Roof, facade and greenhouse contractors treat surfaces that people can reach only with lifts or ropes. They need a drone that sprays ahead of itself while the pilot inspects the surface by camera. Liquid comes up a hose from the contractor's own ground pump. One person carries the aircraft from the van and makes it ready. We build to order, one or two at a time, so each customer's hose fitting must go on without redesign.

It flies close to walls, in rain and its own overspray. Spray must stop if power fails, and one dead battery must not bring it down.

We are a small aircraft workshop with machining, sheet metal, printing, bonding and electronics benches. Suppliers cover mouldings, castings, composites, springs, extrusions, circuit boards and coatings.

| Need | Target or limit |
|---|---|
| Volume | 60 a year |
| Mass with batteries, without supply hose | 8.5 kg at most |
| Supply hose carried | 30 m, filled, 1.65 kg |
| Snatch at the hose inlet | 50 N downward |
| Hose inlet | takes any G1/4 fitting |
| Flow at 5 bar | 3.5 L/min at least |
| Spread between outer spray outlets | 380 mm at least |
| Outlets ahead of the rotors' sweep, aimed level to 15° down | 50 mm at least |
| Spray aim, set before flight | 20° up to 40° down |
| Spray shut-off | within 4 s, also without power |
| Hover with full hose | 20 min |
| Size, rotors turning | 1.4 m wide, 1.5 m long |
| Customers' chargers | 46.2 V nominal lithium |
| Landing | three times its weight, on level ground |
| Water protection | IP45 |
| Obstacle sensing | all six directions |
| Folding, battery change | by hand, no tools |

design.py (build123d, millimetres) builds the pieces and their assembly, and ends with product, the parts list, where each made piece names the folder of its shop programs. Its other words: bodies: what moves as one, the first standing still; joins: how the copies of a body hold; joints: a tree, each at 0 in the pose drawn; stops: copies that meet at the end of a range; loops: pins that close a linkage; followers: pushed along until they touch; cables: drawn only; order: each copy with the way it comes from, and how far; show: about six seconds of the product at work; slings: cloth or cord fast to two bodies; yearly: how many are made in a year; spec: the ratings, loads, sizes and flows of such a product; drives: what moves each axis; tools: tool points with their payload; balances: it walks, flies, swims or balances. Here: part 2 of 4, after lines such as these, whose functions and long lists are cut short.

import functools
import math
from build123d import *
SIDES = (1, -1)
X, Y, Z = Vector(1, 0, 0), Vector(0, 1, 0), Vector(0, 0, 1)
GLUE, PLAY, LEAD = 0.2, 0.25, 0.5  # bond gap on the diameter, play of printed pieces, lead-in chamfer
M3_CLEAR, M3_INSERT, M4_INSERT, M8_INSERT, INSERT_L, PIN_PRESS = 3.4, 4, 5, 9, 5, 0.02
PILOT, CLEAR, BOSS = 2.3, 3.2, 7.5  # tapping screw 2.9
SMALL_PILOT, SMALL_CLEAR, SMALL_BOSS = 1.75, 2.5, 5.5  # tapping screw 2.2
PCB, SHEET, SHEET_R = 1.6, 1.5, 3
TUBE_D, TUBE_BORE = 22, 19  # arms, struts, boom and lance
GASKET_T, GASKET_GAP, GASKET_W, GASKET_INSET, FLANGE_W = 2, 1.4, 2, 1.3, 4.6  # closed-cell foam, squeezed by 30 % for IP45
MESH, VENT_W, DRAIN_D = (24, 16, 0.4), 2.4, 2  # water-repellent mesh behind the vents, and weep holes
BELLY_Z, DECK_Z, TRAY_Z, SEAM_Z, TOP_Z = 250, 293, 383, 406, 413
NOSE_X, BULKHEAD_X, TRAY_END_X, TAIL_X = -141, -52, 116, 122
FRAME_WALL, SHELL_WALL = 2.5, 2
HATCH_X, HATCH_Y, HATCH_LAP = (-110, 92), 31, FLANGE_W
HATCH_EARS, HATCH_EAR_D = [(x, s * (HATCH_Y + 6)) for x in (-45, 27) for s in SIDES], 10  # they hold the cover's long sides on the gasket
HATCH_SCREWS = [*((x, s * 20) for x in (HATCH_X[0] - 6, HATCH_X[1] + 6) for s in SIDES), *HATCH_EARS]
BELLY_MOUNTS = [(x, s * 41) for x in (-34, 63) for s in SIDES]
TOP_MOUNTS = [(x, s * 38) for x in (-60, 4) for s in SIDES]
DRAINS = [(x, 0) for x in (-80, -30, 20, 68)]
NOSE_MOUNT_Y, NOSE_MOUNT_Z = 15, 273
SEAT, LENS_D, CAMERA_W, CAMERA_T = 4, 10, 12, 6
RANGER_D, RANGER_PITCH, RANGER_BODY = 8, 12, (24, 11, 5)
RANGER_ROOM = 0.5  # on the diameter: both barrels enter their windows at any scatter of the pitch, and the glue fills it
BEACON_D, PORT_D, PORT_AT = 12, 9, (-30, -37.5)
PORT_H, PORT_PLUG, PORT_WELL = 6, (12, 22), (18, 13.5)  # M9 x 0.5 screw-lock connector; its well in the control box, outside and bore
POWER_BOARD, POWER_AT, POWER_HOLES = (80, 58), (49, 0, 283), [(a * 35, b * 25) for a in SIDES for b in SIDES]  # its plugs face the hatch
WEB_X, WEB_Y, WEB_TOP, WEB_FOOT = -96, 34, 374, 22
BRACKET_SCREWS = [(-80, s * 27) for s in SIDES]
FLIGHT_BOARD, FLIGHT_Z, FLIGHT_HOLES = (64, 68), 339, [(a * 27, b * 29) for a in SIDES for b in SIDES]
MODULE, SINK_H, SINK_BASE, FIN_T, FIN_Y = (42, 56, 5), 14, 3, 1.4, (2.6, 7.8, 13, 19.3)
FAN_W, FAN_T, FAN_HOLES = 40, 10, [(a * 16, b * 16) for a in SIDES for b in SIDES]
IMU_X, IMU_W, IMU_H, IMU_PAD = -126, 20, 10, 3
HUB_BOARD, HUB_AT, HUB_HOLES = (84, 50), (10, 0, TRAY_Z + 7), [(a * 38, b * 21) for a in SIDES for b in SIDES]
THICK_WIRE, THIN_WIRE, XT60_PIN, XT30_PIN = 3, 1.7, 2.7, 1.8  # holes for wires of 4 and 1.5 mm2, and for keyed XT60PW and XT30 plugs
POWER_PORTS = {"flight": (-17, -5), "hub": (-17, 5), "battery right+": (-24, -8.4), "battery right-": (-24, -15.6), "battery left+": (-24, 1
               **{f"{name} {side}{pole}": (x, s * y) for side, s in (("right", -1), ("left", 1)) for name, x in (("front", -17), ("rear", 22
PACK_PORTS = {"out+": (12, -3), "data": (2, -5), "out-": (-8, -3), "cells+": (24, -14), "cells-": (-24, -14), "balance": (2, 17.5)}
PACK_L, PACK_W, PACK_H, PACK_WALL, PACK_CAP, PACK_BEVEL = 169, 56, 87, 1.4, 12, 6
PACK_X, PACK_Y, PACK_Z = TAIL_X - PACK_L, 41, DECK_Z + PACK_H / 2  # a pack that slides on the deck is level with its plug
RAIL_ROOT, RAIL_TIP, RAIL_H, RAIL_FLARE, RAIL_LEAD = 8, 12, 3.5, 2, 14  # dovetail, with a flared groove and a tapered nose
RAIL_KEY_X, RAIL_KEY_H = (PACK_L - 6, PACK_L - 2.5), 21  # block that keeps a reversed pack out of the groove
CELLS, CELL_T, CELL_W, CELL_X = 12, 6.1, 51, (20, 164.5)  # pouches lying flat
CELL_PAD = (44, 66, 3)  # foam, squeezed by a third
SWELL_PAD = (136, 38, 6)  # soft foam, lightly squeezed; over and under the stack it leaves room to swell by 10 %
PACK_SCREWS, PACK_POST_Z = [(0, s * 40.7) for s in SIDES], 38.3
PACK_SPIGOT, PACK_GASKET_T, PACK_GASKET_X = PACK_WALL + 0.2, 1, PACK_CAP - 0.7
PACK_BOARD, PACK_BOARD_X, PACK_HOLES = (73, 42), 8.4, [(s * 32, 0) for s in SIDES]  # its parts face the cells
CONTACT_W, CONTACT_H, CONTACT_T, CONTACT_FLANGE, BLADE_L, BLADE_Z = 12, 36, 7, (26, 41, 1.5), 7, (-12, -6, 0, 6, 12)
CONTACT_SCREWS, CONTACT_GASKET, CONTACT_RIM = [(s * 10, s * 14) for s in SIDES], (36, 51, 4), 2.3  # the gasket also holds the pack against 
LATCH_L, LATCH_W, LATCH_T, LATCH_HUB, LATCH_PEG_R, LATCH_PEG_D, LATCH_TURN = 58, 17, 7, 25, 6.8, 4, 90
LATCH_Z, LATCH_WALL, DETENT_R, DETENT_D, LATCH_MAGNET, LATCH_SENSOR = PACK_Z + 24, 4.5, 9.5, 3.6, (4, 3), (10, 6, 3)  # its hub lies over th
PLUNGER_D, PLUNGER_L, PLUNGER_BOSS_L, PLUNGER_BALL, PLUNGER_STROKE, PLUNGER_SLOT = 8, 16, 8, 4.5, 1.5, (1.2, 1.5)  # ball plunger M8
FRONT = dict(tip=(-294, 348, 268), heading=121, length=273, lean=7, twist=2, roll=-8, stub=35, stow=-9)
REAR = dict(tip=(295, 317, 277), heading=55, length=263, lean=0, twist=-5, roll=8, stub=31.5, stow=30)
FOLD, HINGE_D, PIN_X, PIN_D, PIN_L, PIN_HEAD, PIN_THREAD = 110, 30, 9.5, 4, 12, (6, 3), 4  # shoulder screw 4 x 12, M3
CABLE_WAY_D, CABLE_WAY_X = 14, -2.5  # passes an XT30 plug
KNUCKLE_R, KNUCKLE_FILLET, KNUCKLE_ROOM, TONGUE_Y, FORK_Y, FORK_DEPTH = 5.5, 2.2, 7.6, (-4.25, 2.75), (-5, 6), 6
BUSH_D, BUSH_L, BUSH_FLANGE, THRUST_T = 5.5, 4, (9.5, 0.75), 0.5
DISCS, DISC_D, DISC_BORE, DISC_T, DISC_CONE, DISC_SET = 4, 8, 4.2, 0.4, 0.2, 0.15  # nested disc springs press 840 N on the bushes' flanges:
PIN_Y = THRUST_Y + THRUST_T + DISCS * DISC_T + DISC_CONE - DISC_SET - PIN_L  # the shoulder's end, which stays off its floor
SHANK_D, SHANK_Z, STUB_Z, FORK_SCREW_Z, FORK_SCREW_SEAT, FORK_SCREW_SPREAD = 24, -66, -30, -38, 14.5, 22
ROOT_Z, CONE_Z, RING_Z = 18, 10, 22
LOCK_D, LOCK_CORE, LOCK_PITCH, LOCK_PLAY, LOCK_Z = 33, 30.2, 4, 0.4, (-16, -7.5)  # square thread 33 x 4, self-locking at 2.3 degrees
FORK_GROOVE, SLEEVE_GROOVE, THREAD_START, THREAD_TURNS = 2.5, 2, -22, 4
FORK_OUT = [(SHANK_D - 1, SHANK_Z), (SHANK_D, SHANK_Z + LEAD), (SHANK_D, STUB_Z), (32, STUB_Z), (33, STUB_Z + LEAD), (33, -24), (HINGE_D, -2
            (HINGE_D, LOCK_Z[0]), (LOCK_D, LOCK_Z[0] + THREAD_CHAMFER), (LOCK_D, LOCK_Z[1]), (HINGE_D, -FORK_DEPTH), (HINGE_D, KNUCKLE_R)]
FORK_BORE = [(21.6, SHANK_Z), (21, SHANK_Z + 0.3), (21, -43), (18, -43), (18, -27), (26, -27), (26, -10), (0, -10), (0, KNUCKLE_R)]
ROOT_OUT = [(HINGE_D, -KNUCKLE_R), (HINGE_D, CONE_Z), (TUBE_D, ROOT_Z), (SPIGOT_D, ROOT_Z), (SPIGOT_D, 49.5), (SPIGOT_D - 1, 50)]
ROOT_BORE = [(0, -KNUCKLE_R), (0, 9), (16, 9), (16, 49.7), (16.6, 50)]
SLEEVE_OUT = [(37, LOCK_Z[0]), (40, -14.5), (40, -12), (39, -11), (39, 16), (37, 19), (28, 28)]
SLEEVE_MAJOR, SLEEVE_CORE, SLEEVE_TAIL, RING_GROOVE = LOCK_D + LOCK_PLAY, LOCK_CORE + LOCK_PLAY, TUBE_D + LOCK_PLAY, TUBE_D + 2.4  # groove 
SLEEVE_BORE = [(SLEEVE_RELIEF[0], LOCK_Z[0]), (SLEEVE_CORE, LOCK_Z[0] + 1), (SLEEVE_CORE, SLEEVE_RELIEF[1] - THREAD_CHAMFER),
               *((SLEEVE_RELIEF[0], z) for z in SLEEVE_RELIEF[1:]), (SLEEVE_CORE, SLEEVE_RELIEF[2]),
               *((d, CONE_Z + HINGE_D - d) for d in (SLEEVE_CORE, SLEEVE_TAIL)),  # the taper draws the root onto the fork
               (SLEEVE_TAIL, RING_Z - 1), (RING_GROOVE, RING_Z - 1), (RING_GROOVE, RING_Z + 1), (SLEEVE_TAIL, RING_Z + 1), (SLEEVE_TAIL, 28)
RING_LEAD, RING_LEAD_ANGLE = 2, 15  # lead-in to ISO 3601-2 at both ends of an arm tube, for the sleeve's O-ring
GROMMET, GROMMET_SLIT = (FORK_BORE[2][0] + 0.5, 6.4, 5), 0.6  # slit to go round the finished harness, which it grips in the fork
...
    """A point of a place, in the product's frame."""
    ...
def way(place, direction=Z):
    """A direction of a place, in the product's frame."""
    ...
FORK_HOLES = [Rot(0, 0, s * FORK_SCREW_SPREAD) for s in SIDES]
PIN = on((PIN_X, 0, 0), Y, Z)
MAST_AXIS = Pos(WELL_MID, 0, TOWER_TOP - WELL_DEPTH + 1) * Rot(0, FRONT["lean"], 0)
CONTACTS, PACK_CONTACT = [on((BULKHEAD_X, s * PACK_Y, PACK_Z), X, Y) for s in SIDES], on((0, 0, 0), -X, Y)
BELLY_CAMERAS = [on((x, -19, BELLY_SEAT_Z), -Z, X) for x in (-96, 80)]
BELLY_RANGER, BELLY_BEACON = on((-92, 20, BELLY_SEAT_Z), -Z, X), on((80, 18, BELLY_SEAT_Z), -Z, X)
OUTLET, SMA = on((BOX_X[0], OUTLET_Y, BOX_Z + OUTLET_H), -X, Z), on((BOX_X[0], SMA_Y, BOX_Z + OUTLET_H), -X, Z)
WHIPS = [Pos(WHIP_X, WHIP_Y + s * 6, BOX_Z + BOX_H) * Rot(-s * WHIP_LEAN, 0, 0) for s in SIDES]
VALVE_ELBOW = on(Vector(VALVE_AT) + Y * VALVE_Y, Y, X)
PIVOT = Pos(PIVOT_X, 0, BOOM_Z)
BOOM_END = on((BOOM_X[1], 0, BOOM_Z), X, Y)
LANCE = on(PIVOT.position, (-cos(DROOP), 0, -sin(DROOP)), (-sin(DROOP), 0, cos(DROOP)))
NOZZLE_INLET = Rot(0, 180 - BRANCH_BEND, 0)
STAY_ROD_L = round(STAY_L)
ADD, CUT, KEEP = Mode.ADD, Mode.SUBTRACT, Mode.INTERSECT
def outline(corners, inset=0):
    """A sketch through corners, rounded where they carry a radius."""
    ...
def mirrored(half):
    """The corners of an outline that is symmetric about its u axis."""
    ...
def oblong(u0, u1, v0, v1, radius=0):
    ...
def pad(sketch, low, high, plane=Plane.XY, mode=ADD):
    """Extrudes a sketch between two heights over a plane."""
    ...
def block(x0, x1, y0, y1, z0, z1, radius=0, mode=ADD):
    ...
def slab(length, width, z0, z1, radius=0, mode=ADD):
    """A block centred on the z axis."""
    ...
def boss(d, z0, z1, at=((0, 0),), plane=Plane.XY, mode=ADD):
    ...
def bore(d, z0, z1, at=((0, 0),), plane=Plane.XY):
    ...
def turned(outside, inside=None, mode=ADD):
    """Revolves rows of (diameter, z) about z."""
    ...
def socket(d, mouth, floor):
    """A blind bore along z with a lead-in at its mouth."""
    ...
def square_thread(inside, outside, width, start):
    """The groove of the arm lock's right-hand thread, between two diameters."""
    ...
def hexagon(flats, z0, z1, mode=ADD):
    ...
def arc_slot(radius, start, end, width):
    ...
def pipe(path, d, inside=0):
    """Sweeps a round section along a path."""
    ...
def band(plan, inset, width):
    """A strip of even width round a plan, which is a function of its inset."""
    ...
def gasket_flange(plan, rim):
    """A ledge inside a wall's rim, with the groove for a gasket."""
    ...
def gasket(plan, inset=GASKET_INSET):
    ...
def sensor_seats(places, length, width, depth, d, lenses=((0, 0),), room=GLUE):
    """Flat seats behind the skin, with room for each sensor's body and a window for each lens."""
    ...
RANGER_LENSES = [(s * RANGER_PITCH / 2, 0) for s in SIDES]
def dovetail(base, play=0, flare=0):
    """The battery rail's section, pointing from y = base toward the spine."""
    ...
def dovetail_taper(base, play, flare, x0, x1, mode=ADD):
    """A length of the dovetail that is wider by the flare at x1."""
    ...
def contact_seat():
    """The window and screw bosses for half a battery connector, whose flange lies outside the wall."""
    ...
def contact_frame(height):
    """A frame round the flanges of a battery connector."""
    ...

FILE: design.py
def make_belly_cover():
    with BuildPart() as cover:
        block(HATCH_X[0] - 11, HATCH_X[1] + 11, -HATCH_Y - HATCH_LAP, HATCH_Y + HATCH_LAP, BELLY_Z - SHELL_WALL, BELLY_Z, 10)
        boss(HATCH_EAR_D, BELLY_Z - SHELL_WALL, BELLY_Z, HATCH_EARS)
        chamfer(cover.edges().group_by(Axis.Z)[0], 1)
        block(HATCH_X[0] + PLAY, HATCH_X[1] - PLAY, PLAY - HATCH_Y, HATCH_Y - PLAY, BELLY_Z, BELLY_Z + 3, 6)
        chamfer(cover.edges().group_by(Axis.Z)[-1], LEAD)
        block(HATCH_X[0] + 2, HATCH_X[1] - 2, 2 - HATCH_Y, HATCH_Y - 2, BELLY_Z, BELLY_Z + 3, 4.5, CUT)
        with Locations((-55, 0), (-5, 0), (45, 0)):
            slab(1.6, 2 * HATCH_Y - 3, BELLY_Z, BELLY_Z + 2)
        bore(CLEAR, BELLY_Z - SHELL_WALL, BELLY_Z, HATCH_SCREWS)
        bore(DRAIN_D, BELLY_Z - SHELL_WALL, BELLY_Z, DRAINS)
        sensor_seats(BELLY_CAMERAS, CAMERA_W, CAMERA_W, CAMERA_T, LENS_D)
        sensor_seats([BELLY_RANGER], *RANGER_BODY, RANGER_D, RANGER_LENSES, RANGER_ROOM)
        sensor_seats([BELLY_BEACON], BEACON_D + 3, BEACON_D + 3, 3, BEACON_D)
    return cover.part


def make_avionics_bracket():
    toe, back = WEB_X + WEB_FOOT, WEB_X + SHEET
    with BuildPart() as bracket:
        pad(outline([(WEB_X, WEB_TOP), (WEB_X, DECK_Z, SHEET_R + SHEET), (toe, DECK_Z), (toe, DECK_Z + SHEET), (back, DECK_Z + SHEET, SHEET_R), (back, WEB_TOP)]), -WEB_Y, WEB_Y, Plane.XZ)
        bore(M3_CLEAR, DECK_Z, DECK_Z + SHEET, BRACKET_SCREWS)
        bore(M3_CLEAR, WEB_X, back, [(y, FLIGHT_Z + z) for y, z in FLIGHT_HOLES + FAN_HOLES], Plane.YZ)
    return bracket.part


def sink_section():
    fins = sorted((s * y for y in FIN_Y for s in SIDES), reverse=True)
    comb = [c for y in fins for c in ((y + FIN_T / 2, SINK_BASE), (y + FIN_T / 2, SINK_H), (y - FIN_T / 2, SINK_H), (y - FIN_T / 2, SINK_BASE))]
    return [(-FAN_W / 2, 0), (FAN_W / 2, 0), *comb[1:-1]]


def make_heat_sink():
    with BuildPart() as sink:
        pad(outline(sink_section()), -FAN_W / 2, FAN_W / 2, Plane.XZ)
        bore(3.2, 0, SINK_H, FAN_HOLES)
    return sink.part


def ring(d, inside, length):
    """A plain tube, washer or spacer standing on z = 0."""
    with BuildPart() as tube:
        boss(d, 0, length)
        bore(inside, 0, length)
    return tube.part


# Circuit boards

def bare_board(size, holes, d, radius=3, wires=()):
    with BuildPart() as board:
        slab(*size, 0, PCB, radius)
        bore(d, 0, PCB, holes)
        for wire_d, place in wires:
            bore(wire_d, 0, PCB, [place])
    return board.part


def make_power_board():
    return bare_board(POWER_BOARD, POWER_HOLES, CLEAR, wires=[(XT60_PIN if "battery" in name else XT30_PIN, p) for name, p in POWER_PORTS.items() if name[-1] in "+-"])


def make_flight_board():
    return bare_board(FLIGHT_BOARD, FLIGHT_HOLES, CLEAR)


def make_hub_board():
    return bare_board(HUB_BOARD, HUB_HOLES, SMALL_CLEAR)


def make_pack_board():
    return bare_board(PACK_BOARD, PACK_HOLES, SMALL_CLEAR, wires=[(THIN_WIRE if name == "data" else THICK_WIRE, p) for name, p in PACK_PORTS.items() if name != "balance"])


def make_spray_board():
    return bare_board(SPRAY_BOARD, SPRAY_HOLES, SMALL_CLEAR)


def make_speed_controller():
    return bare_board(ESC_BOARD, ESC_HOLES, 2.7, ESC_R, [(THIN_WIRE, p) for p in ESC_WIRES])


# Batteries

def pack_section(inset=0):
    w, h = PACK_W / 2, PACK_H / 2
    return outline(mirrored([(w, h - PACK_BEVEL, 5), (w - PACK_BEVEL, h, 5), (-w, h, 4)]), inset)


def make_battery_case():
    with BuildPart() as case:
        pad(pack_section(), PACK_CAP, PACK_L, Plane.YZ)
        fillet(case.edges().group_by(Axis.X)[-1], 2.5)
        pad(pack_section(PACK_WALL), PACK_CAP, PACK_L - 2.5, Plane.YZ, CUT)
        dovetail_taper(-PACK_W / 2, 0, -RAIL_FLARE, PACK_CAP + RAIL_LEAD, PACK_CAP)
        pad(dovetail(-PACK_W / 2), PACK_CAP + RAIL_LEAD, RAIL_KEY_X[0], Plane.YZ)
        block(*RAIL_KEY_X, -PACK_W / 2 - RAIL_H, -PACK_W / 2, -RAIL_KEY_H / 2, RAIL_KEY_H / 2)
        with Locations(Rot(0, 0, 0), Rot(180, 0, 0)):  # screw posts
            block(PACK_CAP, CELL_X[0] - 0.5, -2.7, 2.7, PACK_POST_Z, PACK_H / 2 - 1)
        bore(SMALL_PILOT, PACK_CAP, PACK_CAP + 6, PACK_SCREWS, Plane.YZ)
        for z in (-30, -26, -22, 22, 26, 30):  # finger grooves
            block(PACK_L - 0.8, PACK_L, -14, 14, z - 1, z + 1, mode=CUT)
    return case.part


def make_battery_cap():
    posts = [(y, z) for z, y in PACK_HOLES]
    with BuildPart() as cap:
        pad(pack_section(), 0, PACK_GASKET_X, Plane.YZ)
        fillet(cap.edges().group_by(Axis.X)[0], 3)
        pad(pack_section(PACK_SPIGOT), PACK_GASKET_X, PACK_CAP + 6, Plane.YZ)
        chamfer(cap.edges().group_by(Axis.X)[-1], 0.4)
        pad(pack_section(2 * PACK_WALL), 2, PACK_CAP + 6, Plane.YZ, CUT)
        with Locations(PACK_CONTACT):
            contact_seat()
        with Locations(Rot(0, 0, 0), Rot(180, 0, 0)):  # stops for the cells, and seats for the screws
            block(2, CELL_X[0], PACK_BOARD[1] / 2 + 0.5, PACK_W / 2 - 2.5, -22, 22)
            block(2, PACK_CAP, -4, 4, 36.8, 41)
            block(0, PACK_CAP - 2, -2.5, 2.5, PACK_POST_Z, PACK_H / 2, mode=CUT)
            block(PACK_CAP, PACK_CAP + 6, -3, 3, PACK_POST_Z - 0.5, PACK_H / 2, mode=CUT)
        bore(SMALL_CLEAR, 0, PACK_CAP, PACK_SCREWS, Plane.YZ)
        boss(SMALL_BOSS, 2, PACK_BOARD_X, posts, Plane.YZ)
        bore(SMALL_PILOT, PACK_BOARD_X - 6, PACK_BOARD_X, posts, Plane.YZ)
    return cap.part


def make_pack_gasket():
    with BuildPart() as seal:
        pad(band(pack_section, 0, PACK_SPIGOT), 0, PACK_GASKET_T)
    return seal.part


def make_cell_pad():
    return brick(*CELL_PAD, 3)


def make_swell_pad():
    return brick(*SWELL_PAD, 3)


def make_contact_gasket():
    with BuildPart() as seal:
        contact_frame(CONTACT_GASKET[2])
    return seal.part


def make_battery_latch():
    with BuildPart() as latch:
        slab(LATCH_L, LATCH_W, PLAY, 5, 8)
        chamfer(latch.edges().group_by(Axis.Z)[0], 1)
        boss(LATCH_HUB, PLAY, 5)
        slab(LATCH_L - 8, 5, 5, 12, 2)
        fillet(latch.edges().group_by(Axis.Z)[-1], 1.5)
        boss(LATCH_W - 1, 5, 12.5)
        bore(SHOULDER_D + PLAY, 0, 13)
        bore(11, LATCH_T, 13)
        with PolarLocations(LATCH_PEG_R, 1, 270 - LATCH_TURN / 2):
            boss(LATCH_PEG_D, -2.2, PLAY)
        with PolarLocations(DETENT_R, 2, 90 - LATCH_TURN, 2 * LATCH_TURN):  # seats for the ball, open and shut
            add(Solid.make_cone(DETENT_D / 2, 0, DETENT_D / 2, Plane.XY.offset(PLAY)), mode=CUT)
        bore(LATCH_MAGNET[0] + GLUE, 0, LEAD + LATCH_MAGNET[1], [(0, -DETENT_R)])
    return latch.part


# Arms

def hinge_plan(toward):
    """What a hinge half keeps, seen along the pin: flight stop, knuckle and the bevel that stops the fold."""
    bevel = (PIN_X + 20 * cos(FOLD / 2), toward * 20 * sin(FOLD / 2))
    with BuildSketch(mode=Mode.PRIVATE) as plan:
        add(outline([(-20, 0), (PIN_X, 0), bevel, (bevel[0], toward * 70), (-20, toward * 70)][::toward]))
        with Locations((PIN_X, 0)):
            Circle(KNUCKLE_R - 0.1)
        fillet([v for v in plan.vertices() if abs(math.hypot(v.X - PIN_X, v.Y) - KNUCKLE_R + 0.1) < 0.01 and v.X < PIN_X + 4], KNUCKLE_FILLET)
    return plan.sketch.face()


def make_arm_fork():
    with BuildPart() as fork:
        turned(FORK_OUT, FORK_BORE)
        square_thread(LOCK_CORE, LOCK_D + 1, FORK_GROOVE, THREAD_START)
        pad(hinge_plan(-1), -20, 20, Plane.XZ, KEEP)
        block(-20, 20, *FORK_Y, -FORK_DEPTH, 10, mode=CUT)
        bore(CABLE_WAY_D, FORK_BORE[-2][1], KNUCKLE_R, [(CABLE_WAY_X, 0)])
        with Locations(PIN):
            bore(PIN_HEAD[0] + 0.05, 0, 20)
            bore(PIN_D + 0.05, PIN_Y - LEAD, 0)
            bore(3, -20, 0)  # M3
        with Locations(*FORK_HOLES):
            bore(3, -20, 20, [(0, FORK_SCREW_Z)], Plane.XZ)  # M3
    return fork.part


def make_arm_root():
    with BuildPart() as root:
        turned(ROOT_OUT, ROOT_BORE)
        pad(hinge_plan(1), -20, 20, Plane.XZ, KEEP)
        bore(CABLE_WAY_D, -KNUCKLE_R, CONE_Z, [(CABLE_WAY_X, 0)])
        with Locations(PIN):
            bore(2 * KNUCKLE_ROOM, TONGUE_Y[1], 20)
            bore(2 * KNUCKLE_ROOM, -20, TONGUE_Y[0])
            bore(BUSH_D, -20, 20)
    return root.part


def make_hinge_washer():
    """Its square end lies on the floor of the fork's slot, so that folding can't turn the springs or their screw."""
    radius = BUSH_FLANGE[0] / 2
    with BuildPart() as washer:
        boss(2 * radius, 0, THRUST_T)
        block(0.1 - FORK_DEPTH, 0, -radius, radius, 0, THRUST_T)
        bore(PIN_D + 0.1, 0, THRUST_T)
    return washer.part


def flute_centres(d, count, cutter, depth):
    return [((d / 2 + cutter / 2 - depth) * cos(360 * k / count), (d / 2 + cutter / 2 - depth) * sin(360 * k / count)) for k in range(count)]


def fluted(outside, inside, flutes):
    """A turned nut with finger flutes that run out at its crown."""
    d, count, cutter, depth, end = flutes
    with BuildPart() as nut:
        turned(outside, inside)
        bore(cutter, end, outside[-1][1], flute_centres(d, count, cutter, depth))
    return nut.part


def make_lock_sleeve():
    nut = fluted(SLEEVE_OUT, SLEEVE_BORE, SLEEVE_FLUTES)
    with BuildPart() as sleeve:
        add(nut)
        square_thread(SLEEVE_CORE - 1, SLEEVE_MAJOR, SLEEVE_GROOVE, THREAD_START + FORK_GROOVE)
    return sleeve.part


def make_cable_grommet():
    d, inside, length = GROMMET
    with BuildPart() as grommet:
        add(ring(d, inside, length))
        block(-d, 0, -GROMMET_SLIT / 2, GROMMET_SLIT / 2, 0, length, mode=CUT)
    return grommet.part


def arm_tube_length(arm):
    return arm["length"] - ROOT_Z + TUBE_END


def arm_tube_rows(arm):
    """Outside and bore, from the pod's end."""
    length, nose = arm_tube_length(arm), TUBE_D - 2 * RING_LEAD * math.tan(math.radians(RING_LEAD_ANGLE))
    return [(nose, 0), (TUBE_D, RING_LEAD), (TUBE_D, length - RING_LEAD), (nose, length)], [(TUBE_BORE, 0), (TUBE_BORE, length)]


def arm_tube(arm):
    with BuildPart() as tube:
        turned(*arm_tube_rows(arm))
        bore(PEG_D + 0.2, 0, TUBE_D, [(0, TUBE_END - PEG_X)], Plane.YZ)  # clocks the pod
    return tube.part


def make_front_arm_tube():
    return arm_tube(FRONT)


def make_rear_arm_tube():
    return arm_tube(REAR)

def motor_pod(arm):
    motor = Rot(0, -arm["lean"], 0)
    with BuildPart() as pod:
        with Locations(motor):
            turned([(MOTOR_D, RING_BOTTOM), (MOTOR_D, RING_TOP - 1), (MOTOR_D - 2, RING_TOP + 0.5), (40, -22)])
            block(*TOWER_X, -TOWER_Y, TOWER_Y, RING_TOP - 2, TOWER_TOP, 9)
            with PolarLocations(0, 2):
                pad(outline(GUSSET), -GUSSET_T / 2, GUSSET_T / 2, Plane.YZ)
        boss(SADDLE_D, *SADDLE_X, plane=Plane.YZ)
        boss(BOSS, -16, 0, CAP_SCREWS)
        block(-50, SADDLE_X[1] + PLAY, -25, 25, -CLAMP_GAP, 30, mode=CUT)
        with Locations(motor):
            turned([(BASE_D + 1.4, RING_BOTTOM), (BASE_D + 0.4, RING_BOTTOM + LEAD), (BASE_D + 0.4, RING_TOP - 1), (38, -24)], mode=CUT)
            block(-20, 27, -WELL_Y, WELL_Y, BASE_TOP, -16, 5, CUT)
            block(*WELL_X, -WELL_Y, WELL_Y, -26, TOWER_TOP, 6, CUT)
            boss(7, BASE_TOP, MOTOR_SEAT_Z + 2, MOTOR_SCREWS)
            boss(8.4, MOTOR_SEAT_Z - 1.5, MOTOR_SEAT_Z + 4, MOTOR_SCREWS)
            bore(M3_CLEAR, BASE_TOP, MOTOR_SEAT_Z, MOTOR_SCREWS)
            bore(6.2, MOTOR_SEAT_Z, -20, MOTOR_SCREWS)
            with Locations(on((TOWER_X[1], 0, LAMP_Z), X, Y)):
                slab(LAMP[0] + GLUE, LAMP[1] + GLUE, -2, 1, 2, CUT)
                bore(5, -5, 0)
            with Locations(*(on((WELL_MID, s * TOWER_Y, MAST_SCREW_Z), Y * s) for s in SIDES)):
                bore(SMALL_CLEAR, -4, 0)
                bore(4.8, -1.5, 1)
        bore(TUBE_D, SADDLE_X[0] - 1, TUBE_END, plane=Plane.YZ)
        bore(TUBE_BORE - 1, 0, WELL_X[0] + 4, plane=Plane.YZ)
        boss(PEG_D, -TUBE_D / 2 - 1, -TUBE_BORE / 2, [(PEG_X, 0)])
        bore(PILOT, -10, 0, CAP_SCREWS)
    return pod.part


def make_front_pod():
    return motor_pod(FRONT)


def make_rear_pod():
    return motor_pod(REAR)


def make_pod_cap():
    with BuildPart() as cap:
        boss(SADDLE_D, *SADDLE_X, plane=Plane.YZ)
        chamfer(cap.edges().group_by(Axis.X)[0], 1)
        boss(BOSS + 1, 0, CAP_SEAT + 3, CAP_SCREWS)
        block(-50, 10, -25, 25, -20, CLAMP_GAP, mode=CUT)
        bore(TUBE_D, -50, 10, plane=Plane.YZ)
        bore(CLEAR, 0, CAP_SEAT, CAP_SCREWS)
        bore(6, CAP_SEAT, 20, CAP_SCREWS)
    return cap.part


def well_spigot():
    """The plug by which a mast or an antenna base sits in its pod."""
    block(WELL_X[0] + PLAY, WELL_X[1] - PLAY, PLAY / 2 - WELL_Y, WELL_Y - PLAY / 2, TOWER_TOP - WELL_DEPTH, TOWER_TOP, 6)
    bore(SMALL_PILOT, -WELL_Y, WELL_Y, [(WELL_MID, MAST_SCREW_Z)], Plane.XZ)


def make_antenna_mast():
    wall = 1.6
    with BuildPart() as mast:
        loft([Plane.XY.offset(z) * oblong(x0, x1, -y, y, r) for z, x0, x1, y, r in MAST_ROWS])
        chamfer(mast.faces().sort_by(Axis.Z)[-1].edges(), 1)
        loft([Plane.XY.offset(z + lift) * oblong(x0 + wall, x1 - wall, wall - y, y - wall, r - wall) for (z, x0, x1, y, r), lift in zip(MAST_ROWS[1:], (-2, 0, -2))], mode=CUT)
        well_spigot()
        with Locations(MAST_AXIS):
            bore(12, -3, 20)
    return mast.part


def make_dome_base():
    with BuildPart() as base:
        with Locations((WELL_MID - 1, 0)):
            boss(31, TOWER_TOP, DOME_Z - 3)
        with Locations((DOME_X, 0)):
            turned([(38, DOME_Z - 4), (DOME_OUT[0][0], DOME_Z - 1.5), (DOME_OUT[0][0], DOME_Z), (DOME_BORE[0][0] - GLUE, DOME_Z), (DOME_BORE[0][0] - GLUE, DOME_Z + 2.3), (47.4, DOME_Z + 2.8)])
            socket(36 + GLUE, DOME_Z + 2.8, DOME_Z)
        well_spigot()
        bore(12, 0, DOME_Z, [(WELL_MID, 0)])
    return base.part


def make_antenna_dome():
    with BuildPart() as dome:
        turned(DOME_OUT, DOME_BORE)
    return dome.part


# Motors and propellers

def make_motor_base():
    with BuildPart() as base:
        turned(BASE_OUT, BASE_BORE)  # seats for two ball bearings 688
        bore(3, BASE_UNDER, BASE_TOP, MOTOR_SCREWS)  # M3
        bore(2.5, BASE_UNDER, BASE_TOP, ESC_HOLES)  # M2.5
        bore(5, BASE_UNDER, BASE_TOP, ESC_WIRES)
    return base.part


def make_motor_bell():
    with BuildPart() as bell:
        turned(BELL_OUT, BELL_BORE)
        with PolarLocations(0, VENTS):
            pad(outline(VENT), BELL_UNDER, BELL_FLOOR, mode=CUT)
        bore(3, BELL_UNDER, BELL_FLOOR, HUB_SCREWS)  # M3
    return bell.part


def make_motor_shaft():
    with BuildPart() as shaft:
        turned(SHAFT_OUT, SHAFT_BORE)
    return shaft.part


def make_bearing_spacer():
    return ring(*BEARING_SPACER)


def make_thermal_pad():
    with BuildPart() as sheet:
        slab(*ESC_BOARD, 0, PAD_T, ESC_R)
        bore(BEARING_D, 0, PAD_T)
        bore(3, 0, PAD_T, ESC_HOLES)
        bore(4, 0, PAD_T, ESC_WIRES)
    return sheet.part


def make_propeller_hub():
    with BuildPart() as hub:
        pad(outline(mirrored(HUB_PLAN)), HUB_GAP, HUB_GAP + HUB_T)
        slab(2 * HUB_BLOCK[0], 2 * HUB_BLOCK[1], 0, HUB_GAP)  # its flanks stop the folded blades
        bore(SHAFT_HEAD + 0.1, 0, HUB_GAP + HUB_T)
        bore(3.2, 0, HUB_GAP + HUB_T, HUB_SCREWS)
        bore(4, 0, HUB_GAP + HUB_T, [(s * BLADE_PIVOT, 0) for s in SIDES])  # M4
    return hub.part


def make_clamp_plate():
    with BuildPart() as plate:
        pad(outline(mirrored(HUB_PLAN)), 0, PLATE_T)
        bore(M3_CLEAR, 0, PLATE_T, HUB_SCREWS)
        bore(BLADE_BUSH[1], 0, PLATE_T, [(s * BLADE_PIVOT, 0) for s in SIDES])
    return plate.part


def make_blade_bush():
    return ring(*BLADE_BUSH)


def aerofoil(row, hand):
    radius, lead, trail, thick, land, slope = row
    point = lambda chord, lift: Vector(radius - BLADE_PIVOT, hand * (y := lead + (trail - lead) * chord), slope * y + lift)
    swell = ((0, 0), (0.1, 0.66), (0.33, 1), (0.66, 0.68), (1, 0))
    back = [point(c, land / 2 + 0.85 * f * (thick - land)) for c, f in swell]
    face = [point(c, -land / 2 - 0.15 * f * (thick - land)) for c, f in reversed(swell)]
    return Wire([Edge.make_spline(back), Edge.make_line(back[-1], face[0]), Edge.make_spline(face), Edge.make_line(face[-1], back[0])])


def blade(hand):
    with BuildPart() as wing:
        add(Solid.make_loft([aerofoil(row, hand) for row in BLADE_ROWS]))
        block(0, BLADE_ROWS[0][0] - BLADE_PIVOT + 0.5, -EYE_R, EYE_R, -EYE_T / 2, EYE_T / 2)
        boss(2 * EYE_R, -EYE_T / 2, EYE_T / 2)
        block(-EYE_R - 1, GATE_FLAT - EYE_R, -EYE_R, EYE_R, -EYE_T, EYE_T, mode=CUT)
        bore(BLADE_BUSH[0] + 0.2, -EYE_T, EYE_T)
    return wing.part


def make_anticlockwise_blade():
    return blade(1)


def make_clockwise_blade():
    return blade(-1)


# Legs

def revolved(outside, inside=None):
    with BuildPart() as piece:
        turned(outside, inside)
    return piece.part


def make_leg_socket():
    with BuildPart() as piece:
        turned(SOCKET_OUT, SOCKET_BORE)  # M30 x 1.5
        bore(3 - PIN_PRESS, -20, 20, [(0, LEG_PIN_Z)], Plane.XZ)
    return piece.part


def make_leg_ferrule():
    with BuildPart() as ferrule:
        turned(FERRULE_OUT, FERRULE_BORE)
        slab(FERRULE_SLOT[0], 30, FERRULE_SLOT[1], FERRULE_OUT[-1][1], mode=CUT)
    return ferrule.part


def make_leg_collar():
    with BuildPart() as collar:
        turned(COLLAR_OUT, COLLAR_BORE)  # M30 x 1.5
        bore(3, 0, 20, [(0, LEG_LOCK_Z)], Plane.YZ)  # M3
    return collar.part


def make_leg_strut():
    return ring(TUBE_D, TUBE_BORE, STRUT_Z[1] - STRUT_Z[0])


def make_skid():
    return ring(SKID_D, SKID_BORE, SKID_L)


def make_leg_tee():
    with BuildPart() as tee:
        with Locations(Rot(0, 90, 0)):
            turned([(22.5, -25), (25, -22), (25, 22), (22.5, 25)])
        turned([(24, 0), (28, 14), (25, 52)])
        socket(TUBE_D + GLUE, 52, STRUT_Z[0])
        with Locations(Rot(0, 90, 0), Rot(0, -90, 0)):
            socket(SKID_D + GLUE, 25, 0)
    return tee.part


def make_skid_cap():
    return revolved(FOOT_OUT, FOOT_BORE)


# Spray kit

def channel(span, windows):
    """A plate with both long edges turned down, its top on z = 0."""
    half = [(PLATE_Y - SHEET, -SHEET, SHEET_R), (PLATE_Y - SHEET, -PLATE_H), (PLATE_Y, -PLATE_H), (PLATE_Y, 0, SHEET_R + SHEET)]
    pad(outline([*half, *((-c[0], *c[1:]) for c in reversed(half))]), *span, Plane.YZ)
    for x0, x1, y in windows:
        block(x0, x1, -y, y, -SHEET, 0, 6, CUT)


def make_top_plate():
    with BuildPart() as plate:
        channel(TOP_PLATE_X, TOP_WINDOWS)
        for s in SIDES:
            block(*TOP_NOTCH, *sorted((s * NOTCH_Y, s * PLATE_Y)), -PLATE_H, 0, mode=CUT)
        bore(M3_CLEAR, -SHEET, 0, TOP_MOUNTS)
        bore(PORT_WELL[0] + 2 * PLAY, -SHEET, 0, [PORT_AT])
    return plate.part


SADDLE_SCREWS = [(x, s * CLAMP_SCREW_Y) for x in CLAMP_X for s in SIDES]


def make_belly_plate():
    with BuildPart() as plate:
        channel(BELLY_PLATE_X, BELLY_WINDOWS)
        bore(M3_CLEAR, -SHEET, 0, BELLY_MOUNTS + SADDLE_SCREWS)
    return plate.part


def box_plan(inset):
    return oblong(BOX_X[0] + inset, BOX_X[1] - inset, inset - BOX_Y, BOX_Y - inset, max(4 - inset, 0.7))


def make_control_box():
    posts = [(SPRAY_AT[0] + x, SPRAY_AT[1] + y) for x, y in SPRAY_HOLES]
    floor, rim = BOX_Z + BOX_WALL, BOX_Z + BOX_H
    with BuildPart() as box:
        pad(box_plan(0), BOX_Z, rim)
        pad(box_plan(BOX_WALL), floor, rim, mode=CUT)
        with Locations(*LID_SCREWS):
            slab(7, 10, rim - 8.5, rim, 2)
        gasket_flange(box_plan, rim)
        bore(SMALL_PILOT, rim - 7, rim, LID_SCREWS)
        boss(SMALL_BOSS, floor, SPRAY_AT[2], posts)
        bore(SMALL_PILOT, floor, SPRAY_AT[2], posts)
        bore(M3_CLEAR, BOX_Z, floor, TOP_MOUNTS)
        boss(PORT_WELL[0], TOP_Z + GASKET_GAP, BOX_Z, [PORT_AT])
        bore(PORT_WELL[1], TOP_Z, floor, [PORT_AT])
        for place, d in ((OUTLET, OUTLET_D), (SMA, SMA_D)):
            with Locations(place):
                bore(d + GLUE, -BOX_WALL, 0)
    return box.part


def make_lid_gasket():
    return gasket(box_plan)


def make_port_gasket():
    return ring(*PORT_WELL, GASKET_T)


def make_box_lid():
    rim = BOX_Z + BOX_H
    with BuildPart() as lid:
        pad(box_plan(0), rim, rim + LID_T)
        chamfer(lid.edges().group_by(Axis.Z)[-1], 0.8)
        for s in SIDES:  # pockets and locating ribs
            block(BOX_X[0] + 15, BOX_X[1] - 10, *sorted((s, s * (BOX_Y - 8))), rim, rim + 1.4, 4, CUT)
            block(BOX_X[0] + 15, BOX_X[1] - 15, *sorted((s * (BOX_Y - FLANGE_W - PLAY), s * (BOX_Y - FLANGE_W - 2))), rim - 2, rim)
        pad(outline([(WHIP_Y - 15, rim + 1), (WHIP_Y + 15, rim + 1), (WHIP_Y + 13, rim + 4), (WHIP_Y, rim + 8, 10), (WHIP_Y - 13, rim + 4)]), WHIP_X - 4, WHIP_X + 5, Plane.YZ)
        with Locations(*WHIPS):
            bore(WHIP_D + GLUE, 2.5, 12)
            bore(2.4, -3, 3)
        bore(SMALL_CLEAR, rim, rim + LID_T, LID_SCREWS)
        bore(4.8, rim + LID_T / 2, rim + LID_T, LID_SCREWS)
    return lid.part


def make_valve_cradle():
    """Half a clamp for the boom, with an eye for the valve's hexagon: it takes the pull of the supply hose."""
    across = Rot(0, -VALVE_TILT, 0) * Rot(-90, 0, 0)
    with BuildPart() as cradle:
        pad(oblong(-CRADLE_X, CRADLE_X, *CRADLE_Z, 3), -CRADLE_Y, -CLAMP_GAP, Plane.XZ)
        with Locations(across):
            hexagon(VALVE_FLATS + 6, VALVE_NECK / 2 + PLAY, CRADLE_Y)
            hexagon(VALVE_FLATS + 0.3, 0, CRADLE_Y, CUT)
        bore(TUBE_D, -CRADLE_X, CRADLE_X, [(0, BOOM_Z - VALVE_AT[2])], Plane.YZ)
        bore(M3_CLEAR, -CRADLE_Y, 0, CRADLE_BOLTS, Plane.XZ)
    return cradle.part


SADDLE_H = BELLY_PLATE_Z - SHEET - BOOM_Z
CLAMP_HOLES, CLAMP_THREAD = [(s * CLAMP_SCREW_Y, 0) for s in SIDES], 8


def clamp_half(height, hole):
    """Half a tube clamp: z along the boom, y away from the split."""
    block(-CLAMP_W / 2, CLAMP_W / 2, CLAMP_GAP, height, -CLAMP_T / 2, CLAMP_T / 2, 1)
    bore(TUBE_D, -CLAMP_T, CLAMP_T)
    bore(hole, -height, 0, CLAMP_HOLES, Plane.XZ)


def make_boom_saddle():
    with BuildPart() as saddle:
        clamp_half(SADDLE_H, 2.5)
        for low in (-SADDLE_H, -CLAMP_GAP - CLAMP_THREAD):
            bore(3, low, low + CLAMP_THREAD, CLAMP_HOLES, Plane.XZ)  # M3
    return saddle.part


def make_boom_cap():
    with BuildPart() as cap:
        clamp_half(CLAMP_CAP_H, M3_CLEAR)
    return cap.part


def make_boom_head():
    with BuildPart() as head:
        pad(oblong(*HEAD_X, -HEAD_H / 2, HEAD_H / 2, 2), -SECTOR_Y, SECTOR_Y, Plane.XZ)
        with Locations(Rot(0, 90, 0)):
            socket(TUBE_D + GLUE, HEAD_X[1], BOOM_X[0] - PIVOT_X)
            bore(TUBE_BORE, 0, HEAD_X[1])
        bore(PILOT, SECTOR_Y - 8.5, SECTOR_Y, HEAD_SCREWS, Plane.XZ)
        bore(PILOT, -SECTOR_Y, 8.5 - SECTOR_Y, HEAD_SCREWS, Plane.XZ)
    return head.part


def make_sector_plate():
    with BuildPart() as plate:
        with BuildSketch() as fan:
            add(outline(SECTOR_PLAN))
            Circle(SECTOR_R, mode=KEEP)
            fillet([v for v in fan.vertices() if math.hypot(v.X, v.Y) > SECTOR_R - 1], 8)
        extrude(amount=SECTOR_T)
        for radius in SLOT_R:
            pad(arc_slot(radius, 180 + DROOP - LANCE_UP, 180 + DROOP + LANCE_DOWN, SLOT_W), 0, SECTOR_T, mode=CUT)
        bore(5.1, 0, SECTOR_T)
        bore(CLEAR, 0, SECTOR_T, HEAD_SCREWS)
    return plate.part


def make_lance_root():
    end = SLOT_R[1] + 7
    with BuildPart() as root:
        pad(outline([(-8, -8, 6), (8, -8, 6), (13.5, 20, 10), (13.5, end, 1), (-13.5, end, 1), (-13.5, 20, 10)]), -ROOT_W / 2, ROOT_W / 2, Plane.XZ)
        slab(40, 20, -10, LANCE_Z[0] - 3, mode=CUT)
        socket(TUBE_D + GLUE, end, LANCE_Z[0])
        bore(TUBE_BORE, 0, end)
        bore(M4_INSERT, -ROOT_W, ROOT_W, plane=Plane.XZ)
        bore(M4_INSERT, -ROOT_W, ROOT_W, [(0, r) for r in SLOT_R], Plane.XZ)
    return root.part


def make_boom_tube():
    return ring(TUBE_D, TUBE_BORE, BOOM_X[1] - BOOM_X[0])


def make_lance_tube():
    return ring(TUBE_D, TUBE_BORE, LANCE_Z[1] - LANCE_Z[0])


def make_hose_grommet():
    return ring(*HOSE_GROMMET)


def make_lance_adapter():
    return revolved(ADAPTER_OUT, ADAPTER_BORE)  # M24 x 1.5


def make_lance_neck():
    return revolved(NECK_OUT, NECK_BORE)  # M12 x 1


def make_lance_nut():
    return fluted(LANCE_NUT_OUT, LANCE_NUT_BORE, LANCE_NUT_FLUTES)  # M24 x 1.5


def make_head_coupling():
    return fluted(COUPLING_OUT, COUPLING_BORE, COUPLING_FLUTES)  # M12 x 1


def make_head_stem():
    return revolved(STEM_OUT, STEM_BORE)  # M12 x 1 at both ends


def olive_seat(depth):
    """The socket for a branch, with the cone that closes its olive on it."""
    (_, tip), (d, _) = OLIVE_SEAT
    add(Solid.make_cone(d / 2, 0, -tip, Plane((0, 0, 0), z_dir=-Z)), mode=CUT)
    bore(BRANCH_D + 0.1, -depth, 0)


def make_cross():
    a, w = CROSS_ARM, CROSS_W / 2
    with BuildPart() as cross:
        pad(outline(mirrored([(a, w, 1), (w, w, 3.5), (w, a, 1), (-w, a, 1), (-w, w, 3.5), (-a, w, 1)])), -w, w)
        with Locations(*(on((0, 0, 0), port) for port in (X, Y, -X, -Y))):
            turned([(11, PORT_FLOOR), (11, PORT_THREAD), (12, PORT_THREAD), (12, a)], mode=CUT)  # M12 x 1
        with Locations(*(on(port * PORT_FLOOR, port) for port in (Y, -X, -Y))):
            olive_seat(PORT_FLOOR - BRANCH_START)
        bore(CROSS_BORE, -a, a, plane=Plane.YZ)
        bore(CROSS_BORE - 0.5, -a, a, plane=Plane.XZ)
    return cross.part


def make_gland_nut():
    flats, low = GLAND_FLATS
    with BuildPart() as nut:
        turned(GLAND_OUT, GLAND_BORE)  # M12 x 1
        with PolarLocations(0, 2):
            block(-flats, flats, flats / 2, flats, low, GLAND_OUT[-1][1], mode=CUT)
    return nut.part


def branch(run):
    reach = BRANCH_REACH - ELBOW_SOCKET
    with BuildPart() as tube:
        with BuildLine(Plane.XZ, mode=Mode.PRIVATE) as path:
            FilletPolyline((0, BRANCH_START), (0, run), (reach * sin(BRANCH_BEND), run + reach * cos(BRANCH_BEND)), radius=BRANCH_R)
        pipe(Wire(path.edges()), BRANCH_D, BRANCH_D - 2 * BRANCH_WALL)
    return tube.part


def make_centre_branch():
    return branch(CENTRE_RUN)


def make_side_branch():
    return branch(SIDE_RUN)


def make_nozzle_nut():
    return fluted(NOZZLE_NUT_OUT, NOZZLE_NUT_BORE, NOZZLE_NUT_FLUTES)  # M14 x 1


def make_nozzle_cap():
    return fluted(NOZZLE_CAP_OUT, NOZZLE_CAP_BORE, NOZZLE_CAP_FLUTES)  # M14 x 1


def make_stay_bracket():
    x, _, z = ANCHOR
    with BuildPart() as bracket:
        pad(oblong(-22, 22, NOSE_MOUNT_Z - 10, NOSE_MOUNT_Z + 10, 5), NOSE_X - 5, NOSE_X, Plane.YZ)
        pad(outline([(NOSE_X - 1, z - 7), (NOSE_X - 1, z + 10), (x - 5, z + 5, 4), (x - 5, z - 5, 4)]), -CLEVIS_W / 2, CLEVIS_W / 2, Plane.XZ)
        block(x - 6, NOSE_X - 5, -SWIVEL_W / 2 - PLAY, SWIVEL_W / 2 + PLAY, z - 10, z + 12, mode=CUT)
        bore(3 + PLAY, -10, 10, [(x, z)], Plane.XZ)
        bore(M3_CLEAR, NOSE_X - 5, NOSE_X, [(s * NOSE_MOUNT_Y, NOSE_MOUNT_Z) for s in SIDES], Plane.YZ)
    return bracket.part


def make_stay_eye():
    with BuildPart() as eye:
        boss(9, -SWIVEL_W / 2, SWIVEL_W / 2, plane=Plane.XZ)
        boss(SWIVEL_W - 0.2, 0, EYE_SOCKET[1])
        bore(3 + PLAY, -SWIVEL_W, SWIVEL_W, plane=Plane.XZ)
        bore(STAY_D + GLUE, *EYE_SOCKET)
    return eye.part


def make_stay_rod():
    with BuildPart() as rod:
        boss(STAY_D, 0, STAY_ROD_L)
    return rod.part


def make_stay_swivel():
    with BuildPart() as swivel:
        pad(outline(SWIVEL_PLAN), -SWIVEL_W / 2, SWIVEL_W / 2)
        bore(3.1, -SWIVEL_W, SWIVEL_W, [(-STAY_OFFSET, 0)])
        bore(STAY_D + 0.2, -30, 30, plane=Plane.XZ)
        bore(3, 0, 10, [(SWIVEL_SCREW_Z, 0)], Plane.YZ)  # M3
    return swivel.part


def make_stay_clamp():
    with BuildPart() as clamp:
        boss(30, -6, 6)
        pad(outline([(10, -6), (STAY_PIN_H + 7, -6, 5), (STAY_PIN_H + 7, 6, 5), (10, 6)]), -CLEVIS_W / 2, CLEVIS_W / 2, Plane.XZ)
        pad(outline([(-10, -6), (PINCH_H - 7, -6, 5), (PINCH_H - 7, 6, 5), (-10, 6)]), -5, 5, Plane.XZ)
        socket(TUBE_D, -6, 6)
        block(15.5, 40, -SWIVEL_W / 2 - PLAY, SWIVEL_W / 2 + PLAY, -6, 6, mode=CUT)
        block(-40, 0, -0.75, 0.75, -6, 6, mode=CUT)
        bore(3 + PLAY, -10, 10, [(STAY_PIN_H, 0)], Plane.XZ)
        bore(M3_CLEAR, -10, 10, [(PINCH_H, 0)], Plane.XZ)
    return clamp.part


# Standard parts

def cap_screw(d, length):
    head, key = {2.5: (4.5, 2), 3: (5.5, 2.5)}[d]
    with BuildPart() as screw:
        turned([(d - 0.7, -length), (d, 0.35 - length), (d, 0), (head, 0), (head, 0.9 * d), (head - 0.5, d)])
        hexagon(key, 0.45 * d, d, CUT)
    return screw.part


def button_screw(d, length):
    with BuildPart() as screw:
        turned([(0.77 * d, -length), (d, 0.12 * d - length), (d, 0), (1.9 * d, 0), (1.9 * d, 0.08 * d), (1.72 * d, 0.22 * d), (0.8 * d, 0.55 * d)])
        hexagon(0.62 * d, 0.2 * d, d, CUT)
    return screw.part


def tapping_screw(d, length):
    with BuildPart() as screw:
        turned([(0.2 * d, -length), (d, 0.8 * d - length), (d, 0), (1.9 * d, 0), (1.9 * d, 0.48 * d), (1.25 * d, 0.83 * d)])
        with PolarLocations(0, 2, angular_range=180):
            slab(d, 0.22 * d, 0.4 * d, d, mode=CUT)
    return screw.part


def set_screw(length):
    with BuildPart() as screw:
        turned([(2.3, -length), (3, 0.35 - length), (3, 0)])
        hexagon(1.5, -1.5, 0, CUT)
    return screw.part


def dowel(d, length):
    return revolved([(0.8 * d, 0), (d, 0.1 * d), (d, length - 0.1 * d), (0.8 * d, length)])


def insert(d, length=INSERT_L):
    return revolved([(d + 1, -length), (d + 1, 0)], [(d, -length), (d, 0)])


def o_ring(inside, cord):
    with BuildPart() as seal:
        Torus((inside + cord) / 2, cord / 2)
    return seal.part


def make_lock_nut():
    with BuildPart() as nut:
        hexagon(5.5, 0, 2.4)
        turned([(5.2, 2.4), (4.4, 4)])
        bore(3, 0, 4)
    return nut.part


def shoulder_screw(length):
    with BuildPart() as screw:
        turned([(3.2, -HUB_T), (4, 0.4 - HUB_T), (4, 0), (SHOULDER_D, 0), (SHOULDER_D, length), (9, length), (9, length + 2), (8, length + 2.5)])
        hexagon(2.5, length + 0.5, length + 3, CUT)
    return screw.part


def make_hinge_screw():
    head, height = PIN_HEAD
    with BuildPart() as screw:
        turned([(2.3, -PIN_THREAD), (3, 0.35 - PIN_THREAD), (3, 0), (PIN_D, 0), (PIN_D, PIN_L), (head, PIN_L), (head, PIN_L + height - 0.3), (head - 0.6, PIN_L + height)])
        hexagon(2, PIN_L + 1, PIN_L + height, CUT)
    return screw.part


def make_hinge_spring():
    return revolved([(DISC_D, 0), (DISC_D, DISC_T)], [(DISC_BORE, DISC_CONE), (DISC_BORE, DISC_CONE + DISC_T)])


def make_detent_body():
    r, (slot, deep) = PLUNGER_BALL / 2, PLUNGER_SLOT
    lip = 0.12 * r
    with BuildPart() as body:
        boss(PLUNGER_D, -PLUNGER_L, 0)
        chamfer(body.edges().filter_by(GeomType.CIRCLE), 0.08 * PLUNGER_D)
        bore(2 * math.sqrt(r * r - (r - PLUNGER_STROKE - lip) ** 2) + 0.04, -lip, 0)  # rolled in, keeps the ball
        bore(PLUNGER_BALL + 0.1, -lip - 0.6 * PLUNGER_L, -lip)
        slab(2 * PLUNGER_D, slot, -PLUNGER_L, deep - PLUNGER_L, mode=CUT)
    return body.part


def make_detent_ball():
    with BuildPart() as ball:
        with Locations((0, 0, PLUNGER_STROKE - PLUNGER_BALL / 2)):
            Sphere(PLUNGER_BALL / 2)
    return ball.part


def thumb_screw(length, head, collar, height):
    with BuildPart() as screw:
        turned([(2.3, -length), (3, 0.35 - length), (3, 0), (6, 0), (6, collar), (head, collar), (head, height - 0.5), (head - 1, height)])
        with PolarLocations(head / 2 + 0.3, 12):
            bore(1.6, collar, height)
    return screw.part


def make_hinge_bush():
    d, t = BUSH_FLANGE
    return revolved([(BUSH_D, t - BUSH_L), (BUSH_D, 0), (d, 0), (d, t)], [(PIN_D + 0.05, t - BUSH_L), (PIN_D + 0.05, t)])

# Bought units

def make_stator_core():
    with BuildPart() as core:
        with BuildSketch(Plane.XY.offset(STATOR_Z[0])):
            Circle(19.5)
            with PolarLocations(24, SLOTS):
                Rectangle(11, TOOTH_W)
            with PolarLocations(STATOR_D / 2 - 0.4, SLOTS):
                Rectangle(1.8, 6)
            Circle(STATOR_D / 2, mode=KEEP)
            Circle(STATOR_BORE / 2, mode=CUT)
        extrude(amount=STATOR_Z[1] - STATOR_Z[0])
    return core.part


def make_stator_winding():
    with BuildPart() as winding:
        with PolarLocations(24.2, SLOTS):
            slab(8, TOOTH_W + 2 * COIL_T, STATOR_Z[0] - 1.5, STATOR_Z[1] + 1.5)
            slab(8, TOOTH_W, *STATOR_Z, mode=CUT)
        turned([(44, STATOR_Z[1] + 0.3), (44, STATOR_Z[1] + 1.8)], [(38, STATOR_Z[1] + 0.3), (38, STATOR_Z[1] + 1.8)])
    return winding.part


def make_magnet_ring():
    with BuildPart() as rotor:
        boss(YOKE_D - 0.06, *YOKE_Z)
        bore(YOKE_D - 2 * YOKE_T, *YOKE_Z)
        with PolarLocations(STATOR_D / 2 + AIR_GAP + 0.9, POLES):
            slab(1.8, 5.4, YOKE_Z[0] + 0.5, YOKE_Z[1] - 0.5)
    return rotor.part


def sensor(length, width, depth, d, lenses=((0, 0),), proud=-0.8):
    """A module behind its seat, with barrels that reach through the skin."""
    with BuildPart() as module:
        slab(length, width, -depth, 0, 2)
        with Locations(*lenses):
            turned([(d, 0), (d, SEAT + proud - 0.4), (d - 0.8, SEAT + proud), (0.6 * d, SEAT + proud), (0.5 * d, SEAT + proud - 0.6)])
    return module.part


def brick(length, width, height, radius=1):
    with BuildPart() as unit:
        slab(length, width, 0, height, radius)
    return unit.part


def make_imu_pad():
    return brick(IMU_W, IMU_W, IMU_PAD, 2)


def make_vision_module():
    with BuildPart() as module:
        slab(*MODULE[:2], 0, MODULE[2], 2)
        bore(3.2, 0, MODULE[2], FAN_HOLES)
    return module.part


def make_fan_frame():
    with BuildPart() as fan:
        slab(FAN_W, FAN_W, 0, FAN_T, 3)
        bore(37.4, 0, FAN_T)
        bore(3.5, 0, FAN_T, FAN_HOLES)
        boss(21, 0, 2)
        with PolarLocations(14.5, 3):
            slab(10, 2, 0, 2)
    return fan.part


def make_fan_rotor():
    with BuildPart() as rotor:
        boss(21, 2.2, FAN_T - 0.5)
        with PolarLocations(13.5, 7), Locations(Pos(0, 0, 6) * Rot(35, 0, 0)):
            Box(8.6, 8, 0.8)
    return rotor.part


def make_cell_stack():
    first = -CELLS * CELL_T / 2
    with BuildPart() as stack:
        for k in range(CELLS):
            pad(oblong(-CELL_W / 2, CELL_W / 2, first + k * CELL_T, first + (k + 1) * CELL_T, 2.5), *CELL_X, Plane.YZ)
    return stack.part


def contact_body():
    slab(CONTACT_W, CONTACT_H, -CONTACT_T, 0)
    slab(*CONTACT_FLANGE[:2], 0, CONTACT_FLANGE[2], 2)
    bore(SMALL_CLEAR, 0, CONTACT_FLANGE[2], CONTACT_SCREWS)


def make_blade_plug():
    face = PACK_X - BULKHEAD_X - CONTACT_FLANGE[2]
    with BuildPart() as plug:
        contact_body()
        slab(CONTACT_W, CONTACT_H, 0, face)
        with Locations(*((0, v) for v in BLADE_Z)):
            pad(outline(mirrored([(0, 0.5), (face + BLADE_L - 1, 0.5), (face + BLADE_L, 0.15)])), -3.5, 3.5, Plane.ZY)
    return plug.part


def make_blade_socket():
    face = CONTACT_FLANGE[2]
    with BuildPart() as receptacle:
        contact_body()
        with Locations(*((0, v) for v in BLADE_Z)):
            pad(outline(mirrored([(face - BLADE_L - 0.5, 0.9), (face - 1, 0.9), (face, 1.5)])), -4, 4, Plane.ZY, CUT)
    return receptacle.part


def make_accessory_plug():
    d, length = PORT_PLUG
    return revolved([(d, LEAD), (d, length - 3), (6, length)], [(PORT_D, LEAD), (PORT_D, PORT_H), (0, PORT_H), (0, length)])


def make_link_antenna():
    return revolved([(12 - GLUE, 0), (12 - GLUE, 10), (7, 12), (7, 66)])


def make_positioning_antenna():
    return revolved([(36, 0), (36, 5), (28, 6), (28, 36)])


def make_whip_antenna():
    return revolved([(WHIP_D, 2.5), (WHIP_D, WHIP_L - 1.5), (2.5, WHIP_L)])


TELEMETRY_TIP = on((8, 0, 58), (sin(30), 0, cos(30)))


def make_telemetry_antenna():
    with BuildPart() as antenna:
        turned([(SMA_D, -7), (SMA_D, 0), (9, 0), (9, 10), (4, 13)])
        pipe(Edge.make_spline([(0, 0, 12), (-2, 0, 36), TELEMETRY_TIP.position], [Z, way(TELEMETRY_TIP)]), 2.4)
    return antenna.part


def make_telemetry_radome():
    return revolved([(6, 0), (11, 2), (11, 8), (7, 10.5)])


def make_panel_socket():
    return revolved([(OUTLET_D, -11), (OUTLET_D, 0), (19, 0), (19, 2.5), (OUTLET_D, 2.5), (OUTLET_D, 14)])


def make_panel_nut():
    with BuildPart() as nut:
        hexagon(16, 0, 4)
        bore(OUTLET_D, 0, 4)
    return nut.part


def make_plug_body():
    necks = [row for z in PLUG_RING_Z for row in ((15, z), (PLUG_NECK, z), (PLUG_NECK, z + PLUG_RING_L), (15, z + PLUG_RING_L))]
    return revolved([(15, 0), *necks, (15, PLUG_L - 2), (9, PLUG_L)], [(OUTLET_D, 0), (OUTLET_D, 6), (0, 6), (0, PLUG_L)])


def make_plug_ring():
    with BuildPart() as nut:
        turned([(17, 0), (19, 1.5), (19, PLUG_RING_L - 1.5), (17, PLUG_RING_L)], [(PLUG_NECK, 0), (PLUG_NECK, PLUG_RING_L)])
        with PolarLocations(10, 10):
            bore(2.4, 0, PLUG_RING_L)
    return nut.part


def make_valve_body():
    with BuildPart() as valve:
        with Locations(Rot(90, 0, 0)):
            hexagon(VALVE_FLATS, -VALVE_Y, VALVE_Y)
        boss(VALVE_NECK, ACTUATOR_Z[1], 0)
        Sphere(BALL_D / 2 + 0.05, mode=CUT)
        bore(5.1, ACTUATOR_Z[1], 0)
        with Locations(Rot(90, 0, 0), Rot(-90, 0, 0)):
            turned([(VALVE_BORE, 0), (VALVE_BORE, VALVE_Y - 10), (G14_D, VALVE_Y - 10), (G14_D, VALVE_Y)], mode=CUT)
    return valve.part


def make_valve_ball():
    with BuildPart() as ball:
        Sphere(BALL_D / 2, rotation=(0, 0, 90))
        boss(5, ACTUATOR_Z[1] - 8, 0)
        bore(VALVE_BORE, -BALL_D, BALL_D, plane=Plane.YZ)
    return ball.part


def make_valve_actuator():
    with BuildPart() as actuator:
        block(*ACTUATOR_X, -VALVE_Y, VALVE_Y, *ACTUATOR_Z)
        fillet(actuator.edges(), 4)
        pad(outline([(15, -26), (33, -36, 4), (33, -62, 4), (15, -74)]), -15, 15, Plane.XZ)
        bore(5.1, ACTUATOR_Z[1] - 8.1, ACTUATOR_Z[1])
        boss(OUTLET_D, ACTUATOR_Z[0] - 10, ACTUATOR_Z[0], [(ACTUATOR_PLUG_X, 0)])
    return actuator.part


def pipe_stud(flats):
    """A G1/4 thread under a hexagon."""
    hexagon(flats, 0, 5.5)
    turned([(G14_D - 1.6, -G14_L), (G14_D, 0.8 - G14_L), (G14_D, 0)])


def make_hose_coupling():
    with BuildPart() as coupling:
        pipe_stud(21)
        turned([(20, 5), (20, 7), (12, 8), (12, 9), (9.5, 10), (9.5, 12), (12, 13), (12, 14.5), (10, 15.5), (10, 18)])
        bore(VALVE_BORE, -G14_L, 18)
    return coupling.part


def make_push_in_elbow():
    with BuildPart() as elbow:
        pipe_stud(16)
        turned([(15, 5), (15, ELBOW_H + 5.5), (11, ELBOW_H + 7.5)])
        with Locations(on((0, 0, ELBOW_H), X)):
            turned([(13.8, 0), (13.8, 21), (10, 21), (10, 22.1), (12, 22.1), (12, 23.5)])
            turned([(HOSE_BORE, -3.5), (HOSE_BORE, 5), (HOSE_D, 5), (HOSE_D, 23.5)], mode=CUT)
        bore(5.6, -G14_L, ELBOW_H)
    return elbow.part


def make_feed_hose():
    start = spot(VALVE_ELBOW, 5, 0, ELBOW_H)
    bow = [start + X * 30, *HOSE_LOOP, BOOM_END.position + X * 30]
    with BuildPart() as hose:
        with BuildLine(mode=Mode.PRIVATE) as inside:
            FilletPolyline(bow[-1], PIVOT.position, spot(LANCE, 0, 0, HOSE_END_Z), radius=HOSE_BEND_R)
        pipe(Wire([Edge.make_line(start, bow[0]), Edge.make_spline(bow, [X, -X], scale=False), *inside.edges()]), HOSE_D, HOSE_BORE)
    return hose.part


def make_nozzle_elbow():
    with BuildPart() as elbow:
        Sphere(6)
        turned([(11, 0), (11, 7), (17, 7), (17, 9), (14, 9), (14, ELBOW_OUT - 0.5), (13, ELBOW_OUT)])
        with Locations(NOZZLE_INLET):
            turned([(10.6, 0), (10.6, 16), (14, 16), (14, ELBOW_IN - 0.5), (13, ELBOW_IN)])
            bore(4, -1, ELBOW_SOCKET)
            with Locations((0, 0, ELBOW_IN)):
                olive_seat(ELBOW_IN - ELBOW_SOCKET)
        bore(5, -2, ELBOW_OUT)
    return elbow.part


def make_swirl_strainer():
    with BuildPart() as disc:
        boss(9.4, 0, 3.5)
        with PolarLocations(2.4, 6):
            bore(1.6, 0, 3.5)
    return disc.part


def at(piece, places, *within):
    """A copy of the piece at each place, or at each of the places within each place."""
    return [place * inner * piece for place in places for inner in within or [Pos()]]


def over(points, z, z_dir=Z):
    """Places at points (x, y) on one level."""
    return [on((x, y, z), z_dir, X) for x, y in points]


def flanks(points, y):
    """Places at points (x, z) on both flanks, looking outward."""
    return [on((x, s * y, z), Y * s, X) for s in SIDES for x, z in points]


if __name__ == "__main__":
    screw, small_screw, lock_nut, m3_insert = tapping_screw(2.9, 9.5), tapping_screw(2.2, 6.5), make_lock_nut(), insert(3)
    pivots = [(s * BLADE_PIVOT, 0) for s in SIDES]
    slot_pins = [(0, r) for r in SLOT_R]
    tube_in_pod = on((TUBE_END, 0, 0), -X, -Z)
